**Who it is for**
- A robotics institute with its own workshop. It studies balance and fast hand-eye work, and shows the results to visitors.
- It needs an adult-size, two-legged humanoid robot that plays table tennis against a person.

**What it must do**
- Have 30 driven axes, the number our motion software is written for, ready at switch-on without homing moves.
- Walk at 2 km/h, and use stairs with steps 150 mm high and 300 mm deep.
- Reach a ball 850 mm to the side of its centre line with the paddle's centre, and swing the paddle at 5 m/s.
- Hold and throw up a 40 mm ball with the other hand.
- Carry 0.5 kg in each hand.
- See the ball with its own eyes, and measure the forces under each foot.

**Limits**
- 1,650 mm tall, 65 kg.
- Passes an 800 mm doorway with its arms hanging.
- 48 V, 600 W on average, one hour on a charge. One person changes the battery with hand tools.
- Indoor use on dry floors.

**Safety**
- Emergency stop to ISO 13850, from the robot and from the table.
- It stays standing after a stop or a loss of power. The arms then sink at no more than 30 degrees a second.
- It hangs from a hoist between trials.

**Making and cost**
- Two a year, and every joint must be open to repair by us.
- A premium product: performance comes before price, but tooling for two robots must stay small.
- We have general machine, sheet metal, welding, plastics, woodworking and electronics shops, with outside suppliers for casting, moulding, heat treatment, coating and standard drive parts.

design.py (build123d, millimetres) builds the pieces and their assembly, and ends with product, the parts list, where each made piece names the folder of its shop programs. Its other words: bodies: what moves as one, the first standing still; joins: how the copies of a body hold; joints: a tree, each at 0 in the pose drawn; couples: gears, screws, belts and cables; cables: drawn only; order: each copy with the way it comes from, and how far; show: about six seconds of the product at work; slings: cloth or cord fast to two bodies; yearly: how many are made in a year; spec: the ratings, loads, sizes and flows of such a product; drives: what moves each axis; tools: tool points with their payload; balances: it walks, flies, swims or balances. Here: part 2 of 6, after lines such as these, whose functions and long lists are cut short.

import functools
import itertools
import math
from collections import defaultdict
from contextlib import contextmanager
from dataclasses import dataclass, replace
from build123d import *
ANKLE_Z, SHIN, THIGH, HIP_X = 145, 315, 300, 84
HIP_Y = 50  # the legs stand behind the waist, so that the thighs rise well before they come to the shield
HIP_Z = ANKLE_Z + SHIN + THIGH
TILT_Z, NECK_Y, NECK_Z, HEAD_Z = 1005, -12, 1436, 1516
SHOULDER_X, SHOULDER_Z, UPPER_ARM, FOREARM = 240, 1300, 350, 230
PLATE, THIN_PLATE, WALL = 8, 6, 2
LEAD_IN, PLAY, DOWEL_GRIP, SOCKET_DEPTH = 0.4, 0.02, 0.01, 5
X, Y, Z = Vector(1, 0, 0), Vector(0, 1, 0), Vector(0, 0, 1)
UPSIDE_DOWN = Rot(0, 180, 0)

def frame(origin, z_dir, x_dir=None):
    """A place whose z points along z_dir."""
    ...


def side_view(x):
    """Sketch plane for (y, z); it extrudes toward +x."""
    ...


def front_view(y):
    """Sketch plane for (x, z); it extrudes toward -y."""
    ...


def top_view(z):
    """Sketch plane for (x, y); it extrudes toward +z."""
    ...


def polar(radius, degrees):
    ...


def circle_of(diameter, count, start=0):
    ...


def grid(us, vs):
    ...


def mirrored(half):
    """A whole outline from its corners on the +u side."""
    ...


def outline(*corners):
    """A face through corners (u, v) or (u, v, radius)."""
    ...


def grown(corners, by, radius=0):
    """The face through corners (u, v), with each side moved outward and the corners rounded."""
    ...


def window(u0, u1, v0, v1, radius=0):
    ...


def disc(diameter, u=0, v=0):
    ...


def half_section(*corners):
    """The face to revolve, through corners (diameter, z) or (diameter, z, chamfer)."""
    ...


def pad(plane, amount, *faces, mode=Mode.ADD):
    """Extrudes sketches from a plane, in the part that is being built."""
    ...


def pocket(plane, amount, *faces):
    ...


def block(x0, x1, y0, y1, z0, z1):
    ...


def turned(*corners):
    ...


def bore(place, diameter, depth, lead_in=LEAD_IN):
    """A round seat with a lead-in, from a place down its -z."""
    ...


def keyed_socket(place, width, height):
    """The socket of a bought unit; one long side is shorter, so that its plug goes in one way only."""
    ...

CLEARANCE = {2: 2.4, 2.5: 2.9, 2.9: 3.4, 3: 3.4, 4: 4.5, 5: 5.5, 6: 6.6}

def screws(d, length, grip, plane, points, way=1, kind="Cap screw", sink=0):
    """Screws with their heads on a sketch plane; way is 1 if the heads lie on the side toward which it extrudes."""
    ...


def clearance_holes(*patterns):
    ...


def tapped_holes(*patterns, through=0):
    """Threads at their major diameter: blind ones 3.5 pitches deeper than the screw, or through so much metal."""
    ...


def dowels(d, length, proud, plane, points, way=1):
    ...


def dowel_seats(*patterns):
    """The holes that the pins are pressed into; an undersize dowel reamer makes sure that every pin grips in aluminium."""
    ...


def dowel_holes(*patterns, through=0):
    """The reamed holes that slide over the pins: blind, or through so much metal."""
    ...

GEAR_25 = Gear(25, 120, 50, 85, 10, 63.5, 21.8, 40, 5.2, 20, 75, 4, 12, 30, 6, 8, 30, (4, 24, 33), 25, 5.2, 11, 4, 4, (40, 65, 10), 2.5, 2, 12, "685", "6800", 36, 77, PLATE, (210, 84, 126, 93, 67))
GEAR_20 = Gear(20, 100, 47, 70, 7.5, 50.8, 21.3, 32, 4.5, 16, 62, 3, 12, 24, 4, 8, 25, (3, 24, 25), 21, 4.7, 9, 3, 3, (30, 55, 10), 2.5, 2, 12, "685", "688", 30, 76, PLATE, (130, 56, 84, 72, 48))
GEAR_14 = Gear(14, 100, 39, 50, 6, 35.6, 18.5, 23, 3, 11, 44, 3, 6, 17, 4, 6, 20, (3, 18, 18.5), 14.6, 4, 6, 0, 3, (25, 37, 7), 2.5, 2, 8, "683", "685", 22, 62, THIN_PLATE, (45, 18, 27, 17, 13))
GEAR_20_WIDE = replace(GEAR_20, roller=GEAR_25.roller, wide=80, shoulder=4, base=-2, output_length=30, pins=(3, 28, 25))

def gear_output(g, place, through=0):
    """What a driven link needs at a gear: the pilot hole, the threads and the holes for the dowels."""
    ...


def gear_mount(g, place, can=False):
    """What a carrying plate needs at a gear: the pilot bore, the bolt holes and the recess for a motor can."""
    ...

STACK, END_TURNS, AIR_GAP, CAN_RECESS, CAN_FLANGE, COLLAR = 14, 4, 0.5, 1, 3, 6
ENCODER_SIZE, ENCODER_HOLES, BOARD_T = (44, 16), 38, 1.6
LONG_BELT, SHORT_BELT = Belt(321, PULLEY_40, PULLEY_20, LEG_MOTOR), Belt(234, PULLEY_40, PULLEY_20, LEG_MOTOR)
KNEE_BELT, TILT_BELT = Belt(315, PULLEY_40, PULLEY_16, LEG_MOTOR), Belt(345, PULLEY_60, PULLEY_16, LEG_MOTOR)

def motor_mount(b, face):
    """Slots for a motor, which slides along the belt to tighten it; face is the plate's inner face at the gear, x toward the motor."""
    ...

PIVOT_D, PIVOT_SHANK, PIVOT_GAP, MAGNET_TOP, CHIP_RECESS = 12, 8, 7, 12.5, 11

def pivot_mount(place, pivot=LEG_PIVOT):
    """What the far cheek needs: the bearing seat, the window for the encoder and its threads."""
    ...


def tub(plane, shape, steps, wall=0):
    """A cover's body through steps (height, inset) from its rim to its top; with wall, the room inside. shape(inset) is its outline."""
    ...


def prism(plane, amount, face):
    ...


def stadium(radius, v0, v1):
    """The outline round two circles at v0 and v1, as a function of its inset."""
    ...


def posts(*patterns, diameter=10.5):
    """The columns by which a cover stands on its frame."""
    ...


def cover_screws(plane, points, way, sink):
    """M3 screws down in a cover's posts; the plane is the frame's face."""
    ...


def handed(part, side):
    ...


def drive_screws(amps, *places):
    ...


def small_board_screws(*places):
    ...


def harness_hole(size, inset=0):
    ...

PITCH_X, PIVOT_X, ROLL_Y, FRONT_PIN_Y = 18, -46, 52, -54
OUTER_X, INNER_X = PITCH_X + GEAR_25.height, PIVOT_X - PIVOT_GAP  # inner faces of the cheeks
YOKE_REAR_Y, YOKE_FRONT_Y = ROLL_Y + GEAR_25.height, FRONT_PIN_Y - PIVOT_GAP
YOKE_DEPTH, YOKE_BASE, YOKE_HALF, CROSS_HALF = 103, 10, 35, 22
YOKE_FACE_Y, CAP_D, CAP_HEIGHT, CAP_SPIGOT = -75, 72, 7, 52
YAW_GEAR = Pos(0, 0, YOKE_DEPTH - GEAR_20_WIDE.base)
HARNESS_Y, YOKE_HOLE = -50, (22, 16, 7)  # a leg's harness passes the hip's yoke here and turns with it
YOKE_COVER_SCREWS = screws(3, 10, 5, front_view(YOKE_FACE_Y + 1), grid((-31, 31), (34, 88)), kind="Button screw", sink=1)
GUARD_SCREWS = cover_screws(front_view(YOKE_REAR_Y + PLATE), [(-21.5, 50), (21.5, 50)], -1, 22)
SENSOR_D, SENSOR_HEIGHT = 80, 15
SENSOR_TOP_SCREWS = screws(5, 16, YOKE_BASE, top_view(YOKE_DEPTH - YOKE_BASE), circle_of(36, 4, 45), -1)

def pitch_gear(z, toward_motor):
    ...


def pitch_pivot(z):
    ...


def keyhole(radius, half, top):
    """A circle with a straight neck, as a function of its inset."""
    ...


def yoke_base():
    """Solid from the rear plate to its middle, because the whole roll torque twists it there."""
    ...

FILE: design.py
def make_hip_yoke_top():
    with BuildPart() as top:
        yoke_base()
        gear_output(GEAR_20_WIDE, YAW_GEAR, through=YOKE_BASE)
    return top.part


def make_ankle_yoke_base():
    with BuildPart() as base:
        yoke_base()
        clearance_holes(SENSOR_TOP_SCREWS)
    return base.part


def make_yoke_cover():
    shape, steps = keyhole(43, 38.5, YOKE_DEPTH), [(0, 0), (YOKE_FRONT_Y - YOKE_FACE_Y - 1.5, 0), (YOKE_FRONT_Y - YOKE_FACE_Y, 1.5)]
    with BuildPart() as cover:
        add(tub(front_view(YOKE_FRONT_Y), shape, steps))
        add(tub(front_view(YOKE_FRONT_Y), keyhole(43, 38.5, YOKE_DEPTH + 5), steps, WALL) - posts(YOKE_COVER_SCREWS, diameter=12), mode=Mode.SUBTRACT)
        pocket(front_view(YOKE_FACE_Y), -WALL, disc(CAP_SPIGOT + 0.4))
        clearance_holes(YOKE_COVER_SCREWS)
    return cover.part


def make_joint_cap():
    """The silver disc over the roll encoder of a hip or an ankle."""
    with BuildPart() as cap:
        revolve(half_section((0, CAP_HEIGHT), (CAP_D, CAP_HEIGHT, 3.5), (CAP_D, 0), (CAP_SPIGOT, 0), (CAP_SPIGOT, -3, LEAD_IN), (CAP_SPIGOT - 3, -3), (CAP_SPIGOT - 3, CAP_HEIGHT - 2), (0, CAP_HEIGHT - 2)), Axis.Z)
    return cap.part


def make_belt_guard():
    plane, steps = front_view(YOKE_REAR_Y + PLATE), [(0, 0), (-20, 0), (-24, 4)]
    shape = lambda i: outline((i - 28, i - 28, 28 - i), (28 - i, i - 28, 28 - i), (28 - i, 93 - i, 18 - i), (i - 28, 93 - i, 18 - i))
    with BuildPart() as guard:
        add(tub(plane, shape, steps))
        add(tub(plane, shape, steps, WALL) - posts(GUARD_SCREWS), mode=Mode.SUBTRACT)
        clearance_holes(GUARD_SCREWS)
    return guard.part


# ---------------------------------------------------------------- thigh and shin
CHEEK_R, LEG_R, PANEL_T, EAR_T, KNEE_BEND = 48, 50.5, 2.5, 10, 130
PANEL_X, COVER_X, INNER_COVER_X = (-51, 60), (80, 108), (-68, -77)
WEB_Y, FRONT_WEB_LENGTH, REAR_WEB_LENGTH = CHEEK_R - PLATE, 160, 70
SHIN_TOP, FILLER_R = -52, 46.5
EARS_X = PIVOT_X + EAR_T / 2, PITCH_X - EAR_T / 2


@dataclass(frozen=True)
class Segment:
    """A thigh or a shin: two cheeks joined by two webs, under two panels and two side covers."""
    length: float
    front_top: float
    rear_top: float
    panel_screws_x: tuple
    rear_panel: tuple
    drives: tuple
    window_rows: tuple
    outer_posts: tuple
    inner_posts: tuple

    def web_screws(self, outer):
        points = [(-CHEEK_R + PLATE / 2, self.front_top - z) for z in (20, 80, 140)] + [(CHEEK_R - PLATE / 2, self.rear_top - z) for z in (20, 50)]
        return screws(4, 16, PLATE, side_view(OUTER_X + PLATE), points) if outer else screws(4, 16, PLATE, side_view(INNER_X - PLATE), points, -1)

    def web_dowels(self, outer):
        """The front web holds both cheeks in line, and so the gear and the pivot bearing."""
        points = grid([PLATE / 2 - CHEEK_R], (self.front_top - 40, self.front_top - 120))
        return dowels(4, 12, 5, side_view(OUTER_X), points) if outer else dowels(4, 12, 5, side_view(INNER_X), points, -1)

    @property
    def front_screws(self):
        return screws(3, 8, PANEL_T, front_view(-LEG_R), grid(self.panel_screws_x, (self.front_top - 8, self.front_top - 152)), kind="Button screw")

    @property
    def rear_screws(self):
        return screws(3, 8, PANEL_T, front_view(LEG_R), grid((-28, 45), (self.rear_top - 7, self.rear_top - 63)), -1, "Button screw")

    @property
    def drive_places(self):
        return [frame((x, -WEB_Y, self.front_top - z), Y, Z) for x, z in self.drives]

    def side_screws(self, outer):
        return cover_screws(side_view(OUTER_X + PLATE), self.outer_posts, 1, 30) if outer else cover_screws(side_view(INNER_X - PLATE), self.inner_posts, -1, 5)


THIGH_BOX = Segment(THIGH, -97, -97, (-37, 47), (-88, -178), ((-27, 53), (-27, 120), (36, 120)), ((34, 72), (101, 139)), grid((-27, 27), (24, -312)), ((0, -70), (0, -230)))
SHIN_BOX = Segment(SHIN, -67, -120, (-42, 53), (-118, -195), ((43, 97), (43, 40)), ((21, 59), (78, 116), (127, 145)), ((-22, -92), (22, -150), (-29, -255), (29, -255)), ((-15, -95), (0, -245)))
EAR_FRONT_SCREWS = screws(4, 12, 4, front_view(-WEB_Y - 4), grid(EARS_X, (-97, -117, -137)), sink=4)
EAR_REAR_SCREWS = screws(4, 12, 4, front_view(WEB_Y + 4), grid(EARS_X, (-127, -152)), -1, sink=4)
EAR_DOWELS = [dowels(4, 12, 5, front_view(-WEB_Y), grid([x], (-107, -127))) for x in EARS_X]  # they keep both ends of the knee's axis in line
FILLER_SCREWS = screws(3, 8, WALL, front_view(-FILLER_R), grid(EARS_X, [0]), kind="Button screw").moved(Rot(-20, 0, 0))


def shin_outline(inset=0):
    """The calf is cut away so that it clears the thigh with the knee fully bent."""
    r, top, fold = LEG_R - inset, SHIN_TOP - inset * (inset > 0.5), math.radians(180 - KNEE_BEND)
    gap = LEG_R + 1 + inset
    return outline((-r, top), (-r, -SHIN - r, r), (r, -SHIN - r, r), (r, -(gap + r * math.cos(fold)) / math.sin(fold)), ((-top * math.sin(fold) - gap) / math.cos(fold), top))


def cheek_holes(box, outer):
    """Holes for the webs and the cover; a thigh's cheek has them mirrored too, so that it serves either leg."""
    clearance_holes(box.web_screws(outer))
    dowel_holes(box.web_dowels(outer), through=PLATE)
    tapped_holes(box.side_screws(outer), through=PLATE)
    if box is THIGH_BOX:
        dowel_holes(box.web_dowels(outer).moved(Pos(0, 2 * CHEEK_R - PLATE, 0)), through=PLATE)
        other = [(-p.position.Y, p.position.Z) for p in box.web_screws(outer).places]
        pocket(side_view(OUTER_X if outer else INNER_X - PLATE), PLATE, *(disc(CLEARANCE[4], *p) for p in other))


def make_thigh_outer_cheek():
    """It has no windows, so that no finger gets to the belts behind it."""
    with BuildPart() as cheek:
        pad(side_view(OUTER_X), PLATE, stadium(CHEEK_R, -THIGH, 0)())
        for place, belt in ((pitch_gear(0, -Z), LONG_BELT), (pitch_gear(-THIGH, Z), KNEE_BELT)):
            gear_mount(GEAR_25, place)
            motor_mount(belt, place * Pos(0, 0, GEAR_25.height))
        cheek_holes(THIGH_BOX, True)
    return cheek.part


def make_thigh_inner_cheek():
    with BuildPart() as cheek:
        pad(side_view(INNER_X), -PLATE, stadium(CHEEK_R, -THIGH, 0)())
        pocket(side_view(INNER_X), -PLATE, *(window(-36, 36, z0, z1, 9) for z0, z1 in ((-62, -24), (-145, -78), (-222, -155), (-276, -238))))
        pivot_mount(pitch_pivot(0))
        pivot_mount(pitch_pivot(-THIGH))
        cheek_holes(THIGH_BOX, False)
    return cheek.part


def make_shin_outer_cheek(side):
    with BuildPart() as cheek:
        pad(side_view(OUTER_X), PLATE, shin_outline(LEG_R - CHEEK_R))
        gear_mount(GEAR_25, pitch_gear(-SHIN, Z))
        motor_mount(LONG_BELT, pitch_gear(-SHIN, Z) * Pos(0, 0, GEAR_25.height))
        cheek_holes(SHIN_BOX, True)
    return handed(cheek.part, side)


def make_shin_inner_cheek(side):
    with BuildPart() as cheek:
        pad(side_view(INNER_X), -PLATE, shin_outline(LEG_R - CHEEK_R))
        pocket(side_view(INNER_X), -PLATE, *(window(-36, 36, z0, z1, 9) for z0, z1 in ((-170, -114), (-237, -180), (-291, -253))))
        pivot_mount(pitch_pivot(-SHIN))
        cheek_holes(SHIN_BOX, False)
    return handed(cheek.part, side)


def leg_web(box, front):
    """A web between the cheeks; the front one carries the servo drives."""
    top, plane = (box.front_top, front_view(-WEB_Y)) if front else (box.rear_top, front_view(CHEEK_R))
    pad(plane, PLATE, window(INNER_X, OUTER_X, top - (FRONT_WEB_LENGTH if front else REAR_WEB_LENGTH), top))
    rows = box.window_rows if front else ((14, 56),)
    pocket(plane, PLATE, *(window(x0, x1, top - z1, top - z0, 7) for x0, x1 in ((-34, 6), (20, 55)) for z0, z1 in rows))
    tapped_holes(box.web_screws(True), box.web_screws(False))
    if front:
        dowel_seats(box.web_dowels(True), box.web_dowels(False))
    tapped_holes(*([box.front_screws, drive_screws(20, *box.drive_places)] if front else [box.rear_screws]), through=PLATE)


def make_thigh_web(front):
    with BuildPart() as web:
        leg_web(THIGH_BOX, front)
    return web.part


def make_shin_web(front, side):
    with BuildPart() as web:
        leg_web(SHIN_BOX, front)
        clearance_holes(EAR_FRONT_SCREWS if front else EAR_REAR_SCREWS)
        if front:
            dowel_holes(*EAR_DOWELS, through=PLATE)
    return handed(web.part, side)


def make_knee_ear(outer):
    """Rises from the shin's webs to the knee: the outer ear takes the gear's output, the inner one the pivot pin."""
    plane = side_view(EARS_X[outer] - EAR_T / 2)
    seat = disc(2 * (FILLER_R - WALL)) + window(-60, 60, -170, 0)  # the knee filler lies on its round nose
    with BuildPart() as ear:
        pad(plane, EAR_T, outline((-WEB_Y, -158, 3), (WEB_Y, -158, 3), (WEB_Y, -118, 8), (26, -40), (26, 26, 20), (-50, 26), (-50, 10), (-36, -4, 10), (-36, -30, 20), (-WEB_Y, -66, 20)) & seat)
        pocket(plane, EAR_T, outline((-26, -146, 7), (26, -146, 7), (26, -100, 7), (-26, -100, 7)), outline((-26, -90, 7), (23, -90, 7), (14, -30, 7), (-24, -30, 7)))
        if outer:
            gear_output(GEAR_25, pitch_gear(0, Z), through=EAR_T)
        else:
            bore(pitch_pivot(0), PIVOT_D, EAR_T)
        tapped_holes(EAR_FRONT_SCREWS, EAR_REAR_SCREWS, FILLER_SCREWS)
        dowel_seats(EAR_DOWELS[outer])
    return ear.part


def make_knee_filler(side):
    def shape(r):
        return disc(2 * r) + window(-r, 0, SHIN_TOP + 1, 0)

    with BuildPart() as filler:
        pad(side_view(INNER_X + 1), OUTER_X - INNER_X - 3, (shape(FILLER_R) - shape(FILLER_R - WALL)) & outline((-60, -60), (-30, -60), (0, 0), (32, 0), (32, 60), (-60, 60)))
        pocket(top_view(0), 60, window(-33, -5, 8, 60, 6))  # the harness passes here
        clearance_holes(FILLER_SCREWS)
    return handed(filler.part, side)


def make_thigh_front_panel():
    with BuildPart() as panel:
        pad(front_view(-CHEEK_R), PANEL_T, window(PANEL_X[0] + 0.3, PANEL_X[1] - 0.3, -281, -58) - outline((PANEL_X[0] + 2, 0), (PANEL_X[0] + 2, -85, 35), (PANEL_X[1] - 2, -85, 35), (PANEL_X[1] - 2, 0)))
        clearance_holes(THIGH_BOX.front_screws)
    return panel.part


def make_shin_front_panel():
    with BuildPart() as panel:
        pad(front_view(-CHEEK_R), PANEL_T, window(PANEL_X[0] + 0.3, PANEL_X[1] - 0.3, -262, SHIN_TOP)
            - outline((PANEL_X[0] + 2, -SHIN), (PANEL_X[0] + 2, -228, 46), (PANEL_X[1] - 2, -228, 46), (PANEL_X[1] - 2, -SHIN)))
        clearance_holes(SHIN_BOX.front_screws)
    return panel.part


def make_rear_panel(box):
    with BuildPart() as panel:
        pad(front_view(LEG_R), PANEL_T, window(PANEL_X[0] + 0.3, PANEL_X[1] - 0.3, *box.rear_panel[::-1], 3))
        clearance_holes(box.rear_screws)
    return panel.part


THIGH_OUTLINE = stadium(LEG_R, -THIGH, 12)
COVER_STEPS = {True: [(PANEL_X[1], 0), (COVER_X[0] + 1, 0.4), (COVER_X[1], 15)], False: [(PANEL_X[0], 0), (INNER_COVER_X[0] + 1.5, 0.3), (INNER_COVER_X[0], 1.8)]}
BLISTER_STEPS = [(INNER_COVER_X[0] + 1, 0), (INNER_COVER_X[1], 9)]
NOTCH_X, NOTCH_Z = {True: OUTER_X - 0.5, False: -59}, -281  # room for the knee filler
STANDOFF_SIZES = {3: (5.5, 6, 8), 5: (8, 8, 12)}  # by thread: across flats, stud, female thread
STANDOFFS = {True: COVER_X[1] - WALL - OUTER_X - PLATE, False: INNER_X - PLATE - INNER_COVER_X[0] - WALL}


def leg_cover_body(shape, outer, axes_z, wall=0):
    """Outside, a skirt over the cheek and a tapered hood over the belts; inside, a flat lid with a blister over each encoder."""
    blisters = [tub(side_view(wall), lambda i: disc(92 - 0.8 * wall - 2 * i, 0, z), BLISTER_STEPS) for z in ([] if outer else axes_z)]
    return tub(side_view(0), shape, COVER_STEPS[outer], wall) + blisters


def thigh_cover_screws(outer):
    plane, points = (side_view(COVER_X[1]), THIGH_BOX.outer_posts) if outer else (side_view(INNER_COVER_X[0]), THIGH_BOX.inner_posts)
    return screws(3, 5 + 3 * outer, WALL, plane, points, 1 if outer else -1, "Button screw")


def make_standoff(d, length):
    flats, stud, thread = STANDOFF_SIZES[d]
    with BuildPart() as standoff:
        pad(Plane.XY, -length, outline(*circle_of(flats / math.cos(math.pi / 6), 6)))
        pad(top_view(-length), -stud, disc(d))
        pocket(Plane.XY, -min(thread, length - 1), disc(d))
    return standoff.part


def make_thigh_cover(outer):
    with BuildPart() as cover:
        add(leg_cover_body(THIGH_OUTLINE, outer, (0, -THIGH)))
        add(leg_cover_body(THIGH_OUTLINE, outer, (0, -THIGH), WALL), mode=Mode.SUBTRACT)
        pocket(side_view(NOTCH_X[outer]), -20 if outer else 20, window(-60, 60, -360, NOTCH_Z))
        clearance_holes(thigh_cover_screws(outer))
    return cover.part


def make_shin_cover(outer, side):
    with BuildPart() as cover:
        add(leg_cover_body(shin_outline, outer, [-SHIN]))
        add(leg_cover_body(shin_outline, outer, [-SHIN], WALL) - posts(SHIN_BOX.side_screws(outer)), mode=Mode.SUBTRACT)
        clearance_holes(SHIN_BOX.side_screws(outer))
    return handed(cover.part, side)


# ---------------------------------------------------------------- foot, drawn round the ankle
# The sole hangs on four rubber mounts. Each is bolted through a sleeve, with a ring on top for the rebound, so that its rubber is only ever squeezed.
PAD_T, SOLE_T, BUSH_D, BUSH_HEIGHT = 4, 5, 26, 12
BUSH_NECK, BUSH_BORE, REBOUND_D, REBOUND_T, WASHER_T = 14, 8, 20, 5, 1.5
BUSH_SLEEVE = BUSH_HEIGHT + THIN_PLATE + REBOUND_T
SOLE_Z = PAD_T + SOLE_T - ANKLE_Z  # the sole plate's top
FOOT_PLATE_Z = SOLE_Z + BUSH_HEIGHT
FOOT_X, TOE_Y, HEEL_Y = (-76, 102), -170, 100
PADS = grid((FOOT_X[0] + 26, FOOT_X[1] - 26), (TOE_Y + 32, HEEL_Y - 22))
BUSHES = grid((-40, 66), (-105, 44))
HEEL_BOXES = {"Force amplifier": (42, 90), "Foot inertial unit": (-70, -42)}
HEEL_PLUGS = 28, 42
SENSOR_BOTTOM_SCREWS = screws(5, 12, THIN_PLATE, top_view(FOOT_PLATE_Z), circle_of(66, 4), -1)
BUSH_SCREWS = screws(5, 30, BUSH_SLEEVE + WASHER_T, top_view(SOLE_Z + BUSH_SLEEVE + WASHER_T), BUSHES)
FOOT_COVER_SCREWS = screws(2.9, 13, SOLE_T, top_view(SOLE_Z - SOLE_T), [(-62, -95), (88, -95), (13, -140)], -1, "Tapping screw")
FOOT_ROWS = ((TOE_Y, 13, 7), (-152, 27, 7), (-125, 46, 5), (-92, 64, 3), (-60, 75, 1.5))  # y, height of the side, crown


def heel_screws(name):
    return screws(3, 12, THIN_PLATE, top_view(FOOT_PLATE_Z), grid([sum(HEEL_BOXES[name]) / 2], (70, 92)), -1)


def heel_plug(name, height):
    return frame((sum(HEEL_BOXES[name]) / 2, 62, FOOT_PLATE_Z + height), -Y, Z)


def make_sole_pad():
    with BuildPart() as rubber:
        pad(Plane.XY, PAD_T, window(-20, 20, -20, 20, 6))
    return rubber.part


def make_sole():
    with BuildPart() as sole:
        pad(top_view(SOLE_Z), -SOLE_T, window(FOOT_X[0] + 3, FOOT_X[1] - 3, TOE_Y + 3, HEEL_Y, 6))
        pocket(top_view(SOLE_Z), -SOLE_T, *(window(x0, x1, y0, y1, 8) for x0, x1 in ((-24, 7), (19, 50)) for y0, y1 in ((-128, -64), (-52, 30), (56, 88))))
        clearance_holes(FOOT_COVER_SCREWS)
        tapped_holes(BUSH_SCREWS, through=SOLE_T)
    return sole.part


def make_foot_bush():
    neck = BUSH_HEIGHT + THIN_PLATE
    with BuildPart() as bush:
        revolve(half_section((BUSH_BORE, 0), (BUSH_D, 0), (BUSH_D, BUSH_HEIGHT), (BUSH_NECK, BUSH_HEIGHT), (BUSH_NECK, neck, 0.6), (BUSH_BORE, neck)), Axis.Z)
    return bush.part


def make_ring(inside, outside, length):
    with BuildPart() as ring:
        pad(Plane.XY, length, disc(outside) - disc(inside))
    return ring.part


def make_foot_plate():
    with BuildPart() as plate:
        pad(top_view(FOOT_PLATE_Z), THIN_PLATE, outline((-54, -119, 12), (80, -119, 12), (80, 30, 10), (90, 62, 10), (90, HEEL_Y, 4), (-70, HEEL_Y, 4), (-70, 62, 10), (-54, 30, 10)))
        pocket(top_view(FOOT_PLATE_Z), THIN_PLATE, disc(40), window(-22, 38, 50, 90, 8), window(46, 68, -32, 22, 8), window(-20, 46, -108, -58, 8), *(disc(BUSH_NECK, *p) for p in BUSHES))
        clearance_holes(SENSOR_BOTTOM_SCREWS, *map(heel_screws, HEEL_BOXES))
    return plate.part


def make_force_sensor():
    low = -YOKE_DEPTH - SENSOR_HEIGHT
    with BuildPart() as sensor:
        revolve(half_section((0, low), (SENSOR_D, low), (SENSOR_D, -YOKE_DEPTH - 2), (50, -YOKE_DEPTH - 2), (50, -YOKE_DEPTH), (0, -YOKE_DEPTH)), Axis.Z)
        tapped_holes(SENSOR_TOP_SCREWS.moved(UPSIDE_DOWN), SENSOR_BOTTOM_SCREWS)  # its lead is fixed in it
    return sensor.part


def make_heel_box(name):
    with BuildPart() as box:
        pad(top_view(FOOT_PLATE_Z + THIN_PLATE), 46, window(*HEEL_BOXES[name], 62, HEEL_Y, 3))
        tapped_holes(heel_screws(name))
        for height in HEEL_PLUGS:
            keyed_socket(heel_plug(name, height), 16, 8)
    return box.part


def foot_body(wall=0):
    def section(y, height, crown):
        x0, x1, top, low = FOOT_X[0] + wall, FOOT_X[1] - wall, height - ANKLE_Z - 1.25 * wall, PAD_T + 1 - ANKLE_Z - wall
        return Wire([*Wire.make_polygon([(x0, y, top), (x0, y, low), (x1, y, low), (x1, y, top)], close=False).edges(), Edge.make_three_point_arc((x1, y, top), ((x0 + x1) / 2, y, top + crown), (x0, y, top))])

    first, *middle, last = FOOT_ROWS
    return Solid.make_loft([section(first[0] + wall, first[1] + 0.8 * wall, first[2]), *(section(*row) for row in middle), section(last[0] + wall, last[1] + 0.3 * wall, last[2])])


def make_foot_cover(side):
    with BuildPart() as cover:
        add(foot_body())
        add(foot_body(WALL) - [prism(top_view(SOLE_Z), 80, disc(9, p.position.X, p.position.Y)) for p in FOOT_COVER_SCREWS.places], mode=Mode.SUBTRACT)
        pocket(top_view(-ANKLE_Z), 90, window(-46, 46, YOKE_FACE_Y - 2, 0, 3))  # the ankle yoke stands here
        tapped_holes(FOOT_COVER_SCREWS)
    return handed(cover.part, side)


# ---------------------------------------------------------------- pelvis and waist, drawn from the floor
PELVIS_Z = HIP_Z + YAW_GEAR.position.Z + GEAR_20.height  # underside of the pelvis plate
PELVIS_TOP, WAIST_Z = PELVIS_Z + PLATE, 961  # the hips' yokes swing under the waist's motor
HIP_GEARS = [Pos(x, HIP_Y, HIP_Z) * YAW_GEAR for x in (HIP_X, -HIP_X)]
WAIST_GEAR = frame((0, 0, WAIST_Z + GEAR_20_WIDE.base), -Z)
CUP_D, CUP_FLANGE = 79, 97
WAIST_CUP_SCREWS = screws(4, 12, 4, top_view(PELVIS_TOP + 4), [polar(45, a) for a in (50, 90, 130, -50, -90, -130)])
PELVIS_DRIVES = [frame((x, y, PELVIS_Z), -Z, way) for x, y, way in ((-62, -54, -X), (0, 73, X), (62, -54, -X))]
PELVIS_FRONT_SCREWS = screws(3, 8, WALL, top_view(PELVIS_TOP + WALL), grid((-88, 88), [-72]), kind="Button screw")
PELVIS_SIDE_SCREWS = screws(3, 8, WALL, top_view(PELVIS_TOP + WALL), [(122, -40), (122, 16), (68, 92)], kind="Button screw")
PELVIS_PLAN = ((0, 104), (122, 104), (162, 62), (162, -35), (96, -95), (0, -95))
HARNESS_HOLES, HARNESS_HOLE, LEG_HOLES, LEG_HOLE = grid((-42, 42), [84]), (24, 16, 7), grid((-HIP_X, HIP_X), [HIP_Y + HARNESS_Y]), (44, 20, 8)  # width, depth, corner
PELVIS_LOW, SHIELD_Z, SHIELD_Y = 866, 848, -110
SHIELD_BASE, SHIELD_FACE = [(40, 915), (79, SHIELD_Z + 3), (43, 782), (22, 776)], [(25, 899), (53, SHIELD_Z + 2), (27, 806), (14, 803)]
SHIELD_SCREWS = screws(2.9, 9.5, 3, front_view(PELVIS_PLAN[-1][1] - 3), grid((-52, 52), [869]), kind="Tapping screw", sink=12)
TRUNK_X = 80  # inner faces of the trunk's side plates
TILT_MOTOR_WAY = Vector(0, *polar(1, 64))
TILT_GEAR, TILT_PIVOT = frame((TRUNK_X - GEAR_25.height, 0, TILT_Z), X, TILT_MOTOR_WAY), frame((PIVOT_GAP - TRUNK_X, 0, TILT_Z), -X, Z)
# The trunk tilts until its hem is just before the shield, or just over the back of the pelvis band; a degree further, a pin on the waist block meets the end of a slot in the shelf.
TILT_RANGE, TILT_EAR_T, TILT_EAR_TOP = [-10, 20], 12, TILT_Z + 47
TILT_STOP = dowels(8, 30, 14, top_view(TILT_EAR_TOP), [(TILT_GEAR.position.X - TILT_EAR_T / 2, 0)])


def flipped(pattern):
    """The same screws on the robot's right side."""
    return replace(pattern, places=tuple(Link("", Location(), "right").place(p, Plane.XZ) for p in pattern.places))


def make_pelvis_plate():
    with BuildPart() as plate:
        pad(top_view(PELVIS_Z), PLATE, outline(*mirrored([(104, 97, 6), (130, 68, 6), (130, -46, 6), (97, -80, 6)])))
        bore(Pos(0, 0, PELVIS_TOP), CUP_D, PLATE)
        for place in HIP_GEARS:
            gear_mount(GEAR_20_WIDE, place, can=True)
        pocket(top_view(PELVIS_Z), PLATE, *(Pos(*p) * harness_hole(LEG_HOLE) for p in LEG_HOLES), window(-28, 28, -70, -53, 6.5), *(Pos(*p) * harness_hole(HARNESS_HOLE) for p in HARNESS_HOLES),
               *(window(x - 9, x + 9, -36, -20, 6.5) for x in (-104, 104)), *(Pos(p.position.X, p.position.Y) * window(-17, 17, -16, 16, 7) for p in PELVIS_DRIVES))
        tapped_holes(WAIST_CUP_SCREWS, drive_screws(20, *PELVIS_DRIVES), PELVIS_FRONT_SCREWS, PELVIS_SIDE_SCREWS, flipped(PELVIS_SIDE_SCREWS), through=PLATE)
    return plate.part


def make_waist_cup():
    """Hangs in the pelvis plate and carries the waist's yaw gear; drawn in the gear's frame."""
    g, flange = GEAR_20_WIDE, WAIST_GEAR.position.Z - PELVIS_TOP
    floor = g.height + g.plate
    with BuildPart() as cup:
        revolve(half_section((CUP_D - 4.5, flange - 4, LEAD_IN), (CUP_FLANGE, flange - 4), (CUP_FLANGE, flange), (CUP_D - PLAY, flange), (CUP_D - PLAY, floor, 0.6), (g.od, floor, 0.3),
                             (g.od, floor - CAN_RECESS), (g.cover_boss, floor - CAN_RECESS), (g.cover_boss, g.height, LEAD_IN), (CUP_D - 4.5, g.height)), Axis.Z)
        clearance_holes(g.through_bolts(g.plate), WAIST_CUP_SCREWS.moved(WAIST_GEAR.inverse()))
    return cup.part


def make_waist_block():
    """Stands on the yaw output; one ear takes the tilt gear's output, the other its pivot pin."""
    gear_x, ear_x, pin_x = TILT_GEAR.position.X, TILT_GEAR.position.X - TILT_EAR_T, TILT_PIVOT.position.X
    with BuildPart() as waist:
        pad(front_view(26), 52, outline((gear_x, WAIST_Z, 3), (gear_x, TILT_EAR_TOP, 1), (ear_x, TILT_EAR_TOP, 1), (ear_x, WAIST_Z + 12, 8), (-22, WAIST_Z + 12, 8), (pin_x + 10, 989, 8),
                                        (pin_x + 10, TILT_Z + 16, 1), (pin_x, TILT_Z + 16, 1), (pin_x, 981, 8), (-29, WAIST_Z, 8)))
        gear_output(GEAR_20_WIDE, WAIST_GEAR, through=14)
        gear_output(GEAR_25, TILT_GEAR, through=TILT_EAR_T)
        bore(TILT_PIVOT, PIVOT_D, 10)
        dowel_seats(TILT_STOP)
    return waist.part


def pelvis_shell():
    """The black band round the pelvis, with a rim that lies on the plate."""
    plan, inner = (grown(mirrored(PELVIS_PLAN[1:-1]), by) for by in (0, -WALL))
    return prism(top_view(PELVIS_LOW), PELVIS_TOP + WALL - PELVIS_LOW, plan), prism(top_view(PELVIS_LOW - 10), PELVIS_TOP + 10 - PELVIS_LOW, inner)


def make_pelvis_front():
    """The middle of the band, with the back of the shield."""
    edge, front = PELVIS_PLAN[-2]
    with BuildPart() as cover:
        pad(front_view(front + WALL), WALL, window(-edge, edge, 859, PELVIS_TOP + WALL), outline(*mirrored(SHIELD_BASE)))
        pad(top_view(PELVIS_TOP), WALL, window(-edge, edge, front, -66))
        pad(front_view(front), -9, *(disc(8, p.position.X, p.position.Z) for p in SHIELD_SCREWS.places))
        pocket(front_view(front + WALL), WALL, grown(mirrored(SHIELD_FACE), -4))
        clearance_holes(PELVIS_FRONT_SCREWS)
        tapped_holes(SHIELD_SCREWS, through=9)
    return cover.part


def make_pelvis_shield():
    """The hexagon that hangs between the hips."""
    front, base, face = PELVIS_PLAN[-1][1], SHIELD_BASE, SHIELD_FACE
    hexagon = lambda y, half, inset: (front_view(y) * grown(mirrored(half), -inset)).outer_wire()
    with BuildPart() as shield:
        add(Solid.make_loft([hexagon(front, base, 0), hexagon(front - 3, base, 0), hexagon(SHIELD_Y + 2, face, 0)], ruled=True))
        add(Solid.make_loft([hexagon(SHIELD_Y + 2, face, 2), hexagon(SHIELD_Y, face, 4)], ruled=True))
        add(Solid.make_loft([hexagon(front + 3, base, 4), hexagon(front - 2, base, 4), hexagon(SHIELD_Y + 4, face, 2)], ruled=True) - posts(SHIELD_SCREWS), mode=Mode.SUBTRACT)
        clearance_holes(SHIELD_SCREWS)
    return shield.part


def make_pelvis_side(side):
    outer, room = pelvis_shell()
    edge = PELVIS_PLAN[-2][0] + 0.3
    with BuildPart() as cover:
        add(outer - room)
        pocket(top_view(PELVIS_LOW), 60, outline((-170, -100), (170, -100), (170, -93), (edge, -93), (edge, -66), (117, -44), (117, 86), (58, 86), (58, 99), (0.2, 99), (0.2, 110), (-170, 110)))
        pocket(top_view(PELVIS_TOP), WALL, disc(GEAR_20.od + 4, HIP_X, HIP_Y))
        clearance_holes(PELVIS_SIDE_SCREWS)
    return handed(cover.part, side)


# ---------------------------------------------------------------- trunk frame
SHOULDER_FACE_X = TRUNK_X + PLATE + GEAR_20.height
SHOULDER_GEAR = frame((SHOULDER_FACE_X, 0, SHOULDER_Z), -X, Z)
NECK_BASE_Z = 1388
NECK_GEAR = frame((0, 0, NECK_BASE_Z), -Z)
DECK_TOP = NECK_BASE_Z - GEAR_14.height
DECK_Z, SHELF_Z, BACK_Y, BACK_T = DECK_TOP - THIN_PLATE, 1060, 108, 3
SHELF_SCREWS = screws(4, 16, PLATE, side_view(TRUNK_X + PLATE), grid((-55, -20, 52), [SHELF_Z + PLATE / 2]))
SHELF_DOWELS = dowels(4, 12, 5, side_view(TRUNK_X), grid((-100, 30), [SHELF_Z + PLATE / 2]))  # they keep the tilt gear and its far bearing in line
DECK_SCREWS = screws(4, 16, THIN_PLATE, top_view(DECK_TOP), grid([TRUNK_X + PLATE / 2], (-58, 48, 66)))
BACK_SCREWS = screws(4, 12, BACK_T, front_view(BACK_Y + BACK_T), grid([TRUNK_X + PLATE / 2], (1112, 1228, 1242)), -1)
# Each flank stands on four steel pillars, and two of its lugs are screwed to the side plate's front edge. Ribs of belly and flanks lie on the plates' edges.
FLANK_PILLARS, FLANK_SEAT = {60: ((-52, 1150), (88, 1130)), 80: ((-58, 994), (62, 994))}, 4
PROW_Y, PROW_Z, STERN_Y, LUG_Z = -132, (964, 1104), 96, (975, 1092)
FLANK_SCREWS = [screws(5, 12, FLANK_SEAT, side_view(TRUNK_X + PLATE + long + FLANK_SEAT), points, sink=22) for long, points in FLANK_PILLARS.items()]
LUG_SCREWS = screws(4, 16, 6, front_view(PROW_Y - 6), grid([TRUNK_X + PLATE / 2], LUG_Z), sink=12)
ARMPIT_SCREWS = cover_screws(side_view(TRUNK_X + PLATE), [(94, 1212), (96, 1300)], 1, 27)
CHEST_SIDE_SCREWS = cover_screws(side_view(TRUNK_X + PLATE), [(-58, 1208)], 1, 30)
CHEST_TOP_SCREWS = cover_screws(top_view(DECK_TOP), grid((-66, 66), [-56]), 1, 22)
NAPE_SCREWS = cover_screws(top_view(DECK_TOP), grid((-66, 66), [84]), 1, 22)
TRUNK_DRIVES = [frame((TRUNK_X, y, 1232), -X, Y) for y in (56, -16)]
TRUNK_RELAY = frame((TRUNK_X, 62, 1184), -X, Y)
EYE_X, EYE_Y = 122, 86
# The battery slides in through the chest hatch and plugs into its dock; an aluminium door, which bears on the frame, shuts it in and shields it.
BATTERY, BATTERY_PLUG, GUIDE_PIN, GUIDE_X = (116, 140, 128), (40, 20), 8, 46
BAY_Y, BAY_Z, BAY_TOP, DOOR_T = -122, SHELF_Z + PLATE, 1212, 3
DOCK_Y, DOCK_Z, DOCK_DEPTH, DOCK_PLUGS = BAY_Y + BATTERY[1], 1172, 20, (-12, 6, 16)
DOCK_PLACE = frame((0, DOCK_Y + PLATE, DOCK_Z), Y, X)
BAY_SCREWS = screws(4, 16, PLATE, side_view(TRUNK_X + PLATE), grid([BAY_Y + PLATE / 2], (1082, 1140, 1198)) + grid([DOCK_Y + PLATE / 2], (DOCK_Z - 14, DOCK_Z + 14)))
DOOR_SCREWS = screws(4, 10, DOOR_T, front_view(BAY_Y - DOOR_T), grid((-65, 65), (1100, 1180)))
DOCK_SCREWS = screws(3, 8, 3, top_view(3), [(-29, 0), (29, 0)])
IMU_SCREWS = screws(3, 8, 3, top_view(SHELF_Z + PLATE + 3), grid((-58, -8), [42]))

def make_trunk_side(side):
    """The left one carries the tilt gear and its motor, the right one the far bearing."""
    with BuildPart() as plate:
        pad(side_view(TRUNK_X), PLATE, outline((-39, 980, 10), (0, 947.5, 44), (39, 980, 10), (STERN_Y, 980, 6), (STERN_Y, 1078, 20), (BACK_Y, 1090, 10), (BACK_Y, DECK_Z), (-70, DECK_Z), (-70, 1240, 20),
                                               (BAY_Y, BAY_TOP, 4), (BAY_Y, PROW_Z[1] + 10, 8), (PROW_Y, PROW_Z[1], 2), (PROW_Y, PROW_Z[0], 2), (-70, 980, 20)))
        pocket(side_view(TRUNK_X), PLATE, window(-110, -62, 1078, 1198, 9), window(-42, 12, 1078, 1200, 9), window(32, 78, 1138, 1166, 9), window(40, 84, 1262, 1326, 9), window(-62, -43, 1262, 1326, 9),
               outline((-116, 984, 9), (-72, 995, 9), (-50, 1022, 9), (-50, 1050, 9), (-116, 1050, 9)), window(52, 82, 1008, 1050, 9))
        pocket(side_view(TRUNK_X), PLATE, *(disc(5, *p) for points in FLANK_PILLARS.values() for p in points))
        gear_mount(GEAR_20, SHOULDER_GEAR, can=True)
        if side == "left":
            gear_mount(GEAR_25, TILT_GEAR)
            motor_mount(TILT_BELT, TILT_GEAR * Pos(0, 0, GEAR_25.height))
        else:
            pivot_mount(frame((TRUNK_X - PIVOT_GAP, 0, TILT_Z), X, Z))
        clearance_holes(SHELF_SCREWS, BAY_SCREWS)
        dowel_holes(SHELF_DOWELS, through=PLATE)
        tapped_holes(DECK_SCREWS, BACK_SCREWS, LUG_SCREWS)
        tapped_holes(ARMPIT_SCREWS, CHEST_SIDE_SCREWS, small_board_screws(TRUNK_RELAY), drive_screws(20, TRUNK_DRIVES[0]), drive_screws(20 if side == "left" else 6, TRUNK_DRIVES[1]), through=PLATE)
    return handed(plate.part, side)


def tilt_stop_slot():
    """Its ends lie where the rim of the stop pin's end comes to."""
    x, reach = TILT_STOP.places[0].position.X, TILT_EAR_TOP + TILT_STOP.proud - TILT_Z
    ends = [math.copysign(sum((polar(reach, abs(a) + 1)[1], polar(TILT_STOP.d / 2, abs(a) + 1)[0])), a) for a in TILT_RANGE]
    return window(x - 5, x + 5, *(round(y, 1) for y in ends), 5)


def make_shelf():
    with BuildPart() as shelf:
        pad(top_view(SHELF_Z), PLATE, window(-TRUNK_X, TRUNK_X, BAY_Y, 62))
        pocket(top_view(SHELF_Z), PLATE, window(-52, -5, -108, -56, 8), window(5, 52, -108, -56, 8), window(-52, -5, -46, 10, 8), window(5, 52, -46, -22, 8), window(6, 58, 31, 54, 8), tilt_stop_slot())
        tapped_holes(SHELF_SCREWS, flipped(SHELF_SCREWS))
        tapped_holes(IMU_SCREWS, through=PLATE)
        dowel_seats(SHELF_DOWELS, flipped(SHELF_DOWELS))
    return shelf.part


def make_battery_frame():
    """The mouth of the battery's bay; it stands on the shelf, between the side plates."""
    half, top = BATTERY[0] / 2 + 0.3, BAY_Z + BATTERY[2] + 0.3
    with BuildPart() as mouth:
        pad(front_view(BAY_Y + PLATE), PLATE, outline(*mirrored([(half, top, 6.5), (half, BAY_Z), (TRUNK_X, BAY_Z), (TRUNK_X, BAY_TOP - 4)])))
        tapped_holes(BAY_SCREWS, flipped(BAY_SCREWS))
        tapped_holes(DOOR_SCREWS, through=PLATE)
    return mouth.part


def make_battery_door():
    half = BATTERY[0] / 2 + 4
    with BuildPart() as door:
        pad(front_view(BAY_Y), DOOR_T, window(-half, half, BAY_Z + 0.5, BAY_TOP - 8, 3) + [disc(11, p.position.X, p.position.Z) for p in DOOR_SCREWS.places])
        clearance_holes(DOOR_SCREWS)
    return door.part


def battery_plug(extra=0):
    width, height = BATTERY_PLUG
    return window(-width / 2 - extra, width / 2 + extra, -height / 2 - extra, height / 2 + extra, 6 + extra)


def make_dock_bar():
    face = Plane(DOCK_PLACE)
    with BuildPart() as bar:
        pad(face, -PLATE, window(-TRUNK_X, TRUNK_X, -21, 21) - battery_plug(1))
        for x in (-GUIDE_X, GUIDE_X):
            bore(frame((x, DOCK_Y, DOCK_Z), -Y), GUIDE_PIN, PLATE, 0.8)
        tapped_holes(BAY_SCREWS, flipped(BAY_SCREWS))
        tapped_holes(DOCK_SCREWS.moved(DOCK_PLACE), through=PLATE)
    return bar.part


def make_deck():
    side = TRUNK_X + PLATE
    with BuildPart() as deck:
        pad(top_view(DECK_Z), THIN_PLATE, outline(*mirrored([(EYE_X + 11, BACK_Y - 1, 4), (EYE_X + 11, EYE_Y - 13, 4), (side, EYE_Y - 13, 7), (side, -70, 4)])))
        pocket(top_view(DECK_Z), THIN_PLATE, window(-54, 54, 32, 88, 8), window(-54, 54, -60, -34, 8), window(36, 72, -24, 22, 8), window(-72, -36, -24, 22, 8), *(disc(6, x, EYE_Y) for x in (-EYE_X, EYE_X)))
        gear_mount(GEAR_14, NECK_GEAR, can=True)
        clearance_holes(DECK_SCREWS, flipped(DECK_SCREWS))
        tapped_holes(CHEST_TOP_SCREWS, NAPE_SCREWS, through=THIN_PLATE)
    return deck.part


def make_lifting_eye():
    with BuildPart() as eye:
        revolve(half_section((0, -8), (6, -8), (6, 0), (16, 0), (14, 6), (0, 6)), Axis.Z)
        with Locations((0, 0, 16.5)):
            Torus(9.5, 2.5, rotation=(90, 0, 0))
    return eye.part


def flanged_box(size, ears, pattern, thickness=3):
    """A bought unit with a mounting flange, standing on z = 0."""
    pad(Plane.XY, size[2], window(-size[0] / 2, size[0] / 2, -size[1] / 2, size[1] / 2, 3))
    pad(Plane.XY, thickness, window(-size[0] / 2 - ears, size[0] / 2 + ears, -size[1] / 2, size[1] / 2, 3))
    clearance_holes(pattern)


IMU_PLACE = Pos(-33, 42, SHELF_Z + PLATE)


def make_battery():
    half, rear = BATTERY[0] / 2, Plane(DOCK_PLACE).offset(-PLATE)
    with BuildPart() as pack:
        pad(front_view(DOCK_Y), BATTERY[1], window(-half, half, BAY_Z, BAY_Z + BATTERY[2], 7))
        pad(rear, PLATE + 6, battery_plug())
        pad(rear, PLATE - 1, *(disc(GUIDE_PIN - 0.1, x) for x in (-GUIDE_X, GUIDE_X)))
        pocket(front_view(BAY_Y), -12, window(-35, 35, BAY_Z + 80, BAY_Z + 102, 8))  # a grip for the fingers
    return pack.part


def make_battery_dock():
    with BuildPart() as dock:
        flanged_box((48, 28, DOCK_DEPTH), 10, DOCK_SCREWS)
        pocket(Plane.XY, 7, battery_plug(0.2))
        for k, x in enumerate(DOCK_PLUGS):
            keyed_socket(Pos(x, 0, DOCK_DEPTH), *((12, 6) if k else (22, 12)))
    return dock.part


def make_inertial_unit():
    with BuildPart() as unit:
        flanged_box((40, 36, 18), 10, IMU_SCREWS.moved(IMU_PLACE.inverse()))
        keyed_socket(Pos(-12, 0, 18), 12, 5)
    return unit.part


# ---------------------------------------------------------------- back box and what it holds
BOX_HALF, BOX_Z, BOX_Y = 186, (1099, 1390), 203
POWER_BOARD, POWER_HOLES, STANDOFF = (190, 80), (180, 70), 7
POWER_POSTS = [(-56, -7), (56, -7), (0, 36)]  # they bear the push on a fuse or plug
BRANCH_X, BRANCH_Y = range(-77, 78, 11), 26  # the plugs of the power board's fifteen branches
TERMINAL_X, TERMINAL_Y, TERMINAL_HEIGHT = (-27, -9, 9, 27), -22, 13  # its screw terminals: minus and plus of the chopper, plus and minus of the inlet
TERMINAL_PINS, TERMINAL_HOLE = grid(*[[2.54 * k for k in range(-2, 3)]] * 2), 1.475
POLES = 11  # the distance of the two main cores in the dock's socket
FAN, FAN_T, FAN_HOLES, FAN_HOLE, FAN_AT = 60, 15, 50, 4.3, (100, 1312)
# The buttons sit in a metal plate, which stands on pillars from the back plate and lies in an opening of the box.
BUTTON_PLATE, BUTTON_T, BUTTON_Z, PILLAR = (160, 56), 4, 1232, 90
BUTTON_Y, BUTTONS = BACK_Y + BACK_T + PILLAR + BUTTON_T, {"Stop button": 44, "Reset button": -6, "Key switch": -46}
PILLAR_POINTS = grid((-73, 73), (BUTTON_Z - 20, BUTTON_Z + 20))
PILLAR_FOOT_SCREWS = screws(4, 10, BACK_T, front_view(BACK_Y), PILLAR_POINTS, kind="Button screw")
PILLAR_HEAD_SCREWS = screws(4, 10, BUTTON_T, front_view(BUTTON_Y), PILLAR_POINTS, -1, "Button screw")


def on_back(x, z):
    return frame((x, BACK_Y + BACK_T, z), Y, X)


def before_back(x, z):
    """On the side of the back plate that faces the trunk."""
    return frame((x, BACK_Y, z), -Y, -X)


# Each unit's size, its place, and its sockets on top and underneath.
BACK_UNITS = {"Motion computer": ((128, 110, 42), on_back(88, 1312), (-50, 12), (-58, -50, -42, -34, -26, -2, 6, 14, 50)),
              "Vision computer": ((128, 110, 42), on_back(-88, 1312), (-12, 50), (-55, -30, 48, 56)),
              "Contactor": ((40, 44, 44), on_back(-142, 1190), (-12, 6), (0,)),
              "Logic converter": ((44, 70, 24), on_back(138, 1180), (-16, -8, 0, 8, 16), (0,)),
              "Safety relay": ((60, 50, 24), before_back(-34, 1304), (), (-20, -12, -4, 4, 12, 20)),
              "Stop receiver": ((40, 36, 20), before_back(42, 1300), (), (0,)),
              "Brake chopper": ((80, 44, 30), before_back(0, 1156), (), TERMINAL_X[:2])}


def unit_socket(name, k, top):
    (_, tall, deep), _, *rows = BACK_UNITS[name]
    way = -1 if top else 1
    return frame((rows[not top][k], way * tall / 2, deep / 2 + 2), Y * way)


def unit_screws(name):
    half = BACK_UNITS[name][0][0] / 2 + 5
    return screws(3, 6, 3, top_view(3), [(-half, 0), (half, 0)])


POWER_PLACE = on_back(0, 1162) * Rot(0, 0, 180)
POWER_POINTS = grid((-POWER_HOLES[0] / 2, POWER_HOLES[0] / 2), (-POWER_HOLES[1] / 2, POWER_HOLES[1] / 2)) + POWER_POSTS
POWER_SCREWS = screws(3, 12, STANDOFF + BOARD_T, top_view(STANDOFF + BOARD_T), POWER_POINTS)
BOX_SCREWS = replace(cover_screws(front_view(BACK_Y + BACK_T), [(174, 1375), (156, 1109), (12, 1378), (40, 1108)], -1, 92), length=6)
FAN_PLACE = frame((FAN_AT[0], BOX_Y - WALL, FAN_AT[1]), -Y, X)
FAN_POINTS = grid((-FAN_HOLES / 2, FAN_HOLES / 2), (-FAN_HOLES / 2, FAN_HOLES / 2))
FAN_SCREWS = screws(4, 25, WALL + FAN_T, top_view(-WALL), FAN_POINTS, -1, "Button screw").moved(FAN_PLACE)
SOCKET_PLACE = frame((BOX_HALF, 150, 1131), X, Z)
SOCKET_SCREWS = screws(2.9, 9.5, 3, top_view(3), [(-25, 0), (25, 0)], kind="Tapping screw").moved(SOCKET_PLACE)


def button_place(name):
    return frame((BUTTONS[name], BUTTON_Y, BUTTON_Z), Y)


def button_outline(extra=0):
    half, tall = BUTTON_PLATE[0] / 2 + extra, BUTTON_PLATE[1] / 2 + extra
    return window(-half, half, BUTTON_Z - tall, BUTTON_Z + tall, 5 + extra)


def box_outline(inset=0):
    x, low, top = BOX_HALF - inset, BOX_Z[0] + inset, BOX_Z[1] - inset
    return outline(*mirrored([(x, low), (x, top - 10), (x - 9, top)]))


def make_back_plate():
    with BuildPart() as plate:
        pad(front_view(BACK_Y + BACK_T), BACK_T, box_outline())
        pocket(front_view(BACK_Y + BACK_T), BACK_T, window(-66, 66, 1204, 1254, 8), window(2, 34, 1105, 1123, 6))
        clearance_holes(BACK_SCREWS, flipped(BACK_SCREWS), PILLAR_FOOT_SCREWS)
        tapped_holes(BOX_SCREWS, flipped(BOX_SCREWS), POWER_SCREWS.moved(POWER_PLACE), *(unit_screws(n).moved(u[1]) for n, u in BACK_UNITS.items()), through=BACK_T)
    return plate.part


def make_back_unit(name):
    with BuildPart() as unit:
        size, _, above, below = BACK_UNITS[name]
        flanged_box(size, 10, unit_screws(name))
        for top, row in ((True, above), (False, below)):
            for k in range(len(row)):
                keyed_socket(unit_socket(name, k, top), *((20, 11) if name in ("Contactor", "Brake chopper") else (12, 6)))
        if size[0] > 100:
            pocket(top_view(size[2]), -10, *(window(x - 2, x + 2, -60, 60) for x in range(-48, 49, 8)))  # cooling fins
    return unit.part


def make_power_board():
    with BuildPart() as board:
        pad(Plane.XY, BOARD_T, window(-POWER_BOARD[0] / 2, POWER_BOARD[0] / 2, -POWER_BOARD[1] / 2, POWER_BOARD[1] / 2))
        with Locations(*POWER_POINTS):
            Hole(1.6)
        with Locations(*grid(TERMINAL_X, [TERMINAL_Y])), Locations(*TERMINAL_PINS):
            Hole(TERMINAL_HOLE / 2)
    return board.part


def make_board_spacer(length):
    with BuildPart() as spacer:
        pad(Plane.XY, length, disc(6) - disc(3.2))
    return spacer.part


def make_fan():
    with BuildPart() as fan:
        pad(Plane.XY, FAN_T, window(-FAN / 2, FAN / 2, -FAN / 2, FAN / 2, 4) - disc(FAN - 3))
        pad(Plane.XY, 2, window(1 - FAN / 2, FAN / 2 - 1, -2, 2) + window(-2, 2, 1 - FAN / 2, FAN / 2 - 1))
        pad(Plane.XY, FAN_T, disc(26))
        pad(top_view(4), 9, *(Rot(0, 0, k * 360 / 7) * outline((12, -1), (27, 3), (27, 5), (12, 1)) for k in range(7)))
        pocket(Plane.XY, FAN_T, *(disc(FAN_HOLE, *p) for p in FAN_POINTS))
    return fan.part


def make_panel_socket(width, height):
    with BuildPart() as socket:
        pad(Plane.XY, 3, window(-31, 31, -14, 14, 3))
        pad(top_view(-14), 21, window(-19, 19, -9, 9, 3))
        keyed_socket(frame((0, 0, 7), Z, Y), width, height)
        keyed_socket(frame((0, 0, -14), -Z, Y), width, height)
        clearance_holes(SOCKET_SCREWS.moved(SOCKET_PLACE.inverse()))
    return socket.part


def make_button_plate():
    with BuildPart() as plate:
        pad(front_view(BUTTON_Y), BUTTON_T, button_outline() - [disc(22.3, x, BUTTON_Z) for x in BUTTONS.values()])
        clearance_holes(PILLAR_HEAD_SCREWS)
    return plate.part


def make_button_pillar():
    with BuildPart() as pillar:
        pad(Plane.XY, PILLAR, outline(*circle_of(8.08, 6)))
        pocket(Plane.XY, 10, disc(4))
        pocket(top_view(PILLAR), -10, disc(4))
    return pillar.part


def make_reset_button():
    with BuildPart() as button:
        revolve(half_section((0, -40), (22, -40), (22, 0), (29.5, 0), (29.5, 11, 1), (24, 11), (24, 9), (0, 9)), Axis.Z)
    return button.part


def make_stop_button():
    with BuildPart() as button:
        revolve(half_section((0, -40), (22, -40), (22, 0), (29.5, 0), (29.5, 11, 1), (18, 11), (18, 18), (40, 18, 1), (40, 32, 7), (0, 32)), Axis.Z)
    return button.part


def make_key_switch():
    with BuildPart() as switch:
        revolve(half_section((0, -40), (22, -40), (22, 0), (29.5, 0), (29.5, 11, 1), (0, 11)), Axis.Z)
        pocket(top_view(11), -8, window(-1, 1, -4.5, 4.5))
    return switch.part


def make_panel_nut():
    with BuildPart() as nut:
        pad(top_view(-BUTTON_T), -6, outline(*circle_of(31, 8)) - disc(22))
    return nut.part


def make_back_box(side):
    plane, steps = front_view(BACK_Y + BACK_T), [(0, 0), (BACK_Y + BACK_T - BOX_Y + 5, 0), (BACK_Y + BACK_T - BOX_Y, 5)]
    with BuildPart() as box:
        add(tub(plane, box_outline, steps))
        add(tub(plane, box_outline, steps, WALL) - posts(BOX_SCREWS) - [p * turned((0, -3), (8, -3), (8, -13), (0, -13)) for p in SOCKET_SCREWS.places], mode=Mode.SUBTRACT)
        add(block(-200, 0.15, 0, 300, 1000, 1500), mode=Mode.SUBTRACT)
        pocket(front_view(BOX_Y), WALL, *(window(FAN_AT[0] - 21, FAN_AT[0] + 21, FAN_AT[1] + z - 2, FAN_AT[1] + z + 2, 2) for z in range(-21, 22, 7)),
               *(window(70, 150, z - 2, z + 2, 2) for z in range(1125, 1160, 8)), button_outline(0.5))
        pocket(Plane(SOCKET_PLACE), -WALL, window(-19.3, 19.3, -9.3, 9.3, 3))
        clearance_holes(BOX_SCREWS, FAN_SCREWS)
        tapped_holes(SOCKET_SCREWS)
    return handed(box.part, side)


# ---------------------------------------------------------------- trunk shell
HEM_Z, BELLY_CREASE_Z, CHEST_CREASE_Z, FLANK_TOP_Z, CHEST_TOP_Z = 922, 1045, 1118, 1190, 1372
CHEST_HALF, BELLY_HALF, SEAM, GLUE_LINE = 118, 109, 0.3, 0.05
# The belly flares at its hem, and the hem rises toward the back, so that the trunk clears the pelvis as it tilts, and the hips' motors as it turns.
HEM_RISE = (-150, 0), (78, 20), (110, 38), (120, 38)  # y, and z over the belly's hem
RIB, RIB_DEPTH, BELLY_RIBS_X, BELLY_RIBS_Z, FLANK_RIBS_Z = 4, 16, (-22, 22), (990, 1030), (984, 1060)
FRONT_LINE = ((-160, HEM_Z), (-140, BELLY_CREASE_Z), (-152, CHEST_CREASE_Z), (-116, 1350), (-100, CHEST_TOP_Z))  # y, z
FLANK_ROWS = ((HEM_Z, BELLY_HALF, 185), (BELLY_CREASE_Z, BELLY_HALF, 185), (1068, 112, 185), (CHEST_CREASE_Z, CHEST_HALF, 174), (FLANK_TOP_Z, CHEST_HALF, 152))  # z, half front, half width
SHOULDER_HOLE, NECK_HOLE = 106, 86
HATCH = mirrored([(86, 1210), (93.5, 1154), (62, 1063)])
WEDGE = ((72, 1123), (115.5, 1246), (115.5, 1368), (109.5, 1368))
WEDGE_FLOOR, HATCH_PLAY = ((66, 1120), (76, 1120), (115.7, 1232), (115.7, 1368), (104, 1368), (84, 1220), (82, 1190)), 0.2
STRIP = ((123, 1068), (150, 1068), (147, 1183), (123, 1183))
BADGE = mirrored([(43, 1315), (47, 1305), (24, 1305), (21, 1307.5)])
BADGE_FRAME, DISH_D, RECESS = mirrored([(45, 1318), (50.5, 1302.5), (23, 1302.5), (20, 1305)]), 12, 0.7  # sunk round the blue strip and round the hatch's screws
BELLY_SCREWS = (screws(2.9, 9.5, 3, front_view(-155), grid((-97, 97), [942]), kind="Tapping screw", sink=3),
                screws(2.9, 9.5, 3, front_view(-145), grid((-97, 97), [1092]), kind="Tapping screw", sink=5))
HATCH_SCREWS = screws(2.9, 9.5, 3, front_view(-137), grid((-72, 72), [1202]), kind="Tapping screw", sink=4)


def front_y(z):
    (y0, z0), (y1, z1) = next(pair for pair in zip(FRONT_LINE, FRONT_LINE[1:]) if z <= pair[1][1])
    return y0 + (y1 - y0) * (z - z0) / (z1 - z0)


def chest_face(depth=0):
    """The sloping plane of the chest, so far under its surface; u is x, and v runs up it."""
    (y0, z0), (y1, z1) = FRONT_LINE[2:4]
    return Plane((0, y0, z0), X, (0, z0 - z1, y1 - y0)).offset(-depth)


def front_body(inset=0, half=CHEST_HALF):
    """The trunk's front half, so far under its surface."""
    return prism(side_view(-half), 2 * half, grown([(20, HEM_Z - 20), (front_y(HEM_Z - 20), HEM_Z - 20), *FRONT_LINE[1:], (20, CHEST_TOP_Z)], -inset))


def from_front(face, start=0):
    return prism(front_view(-start), 200, face)
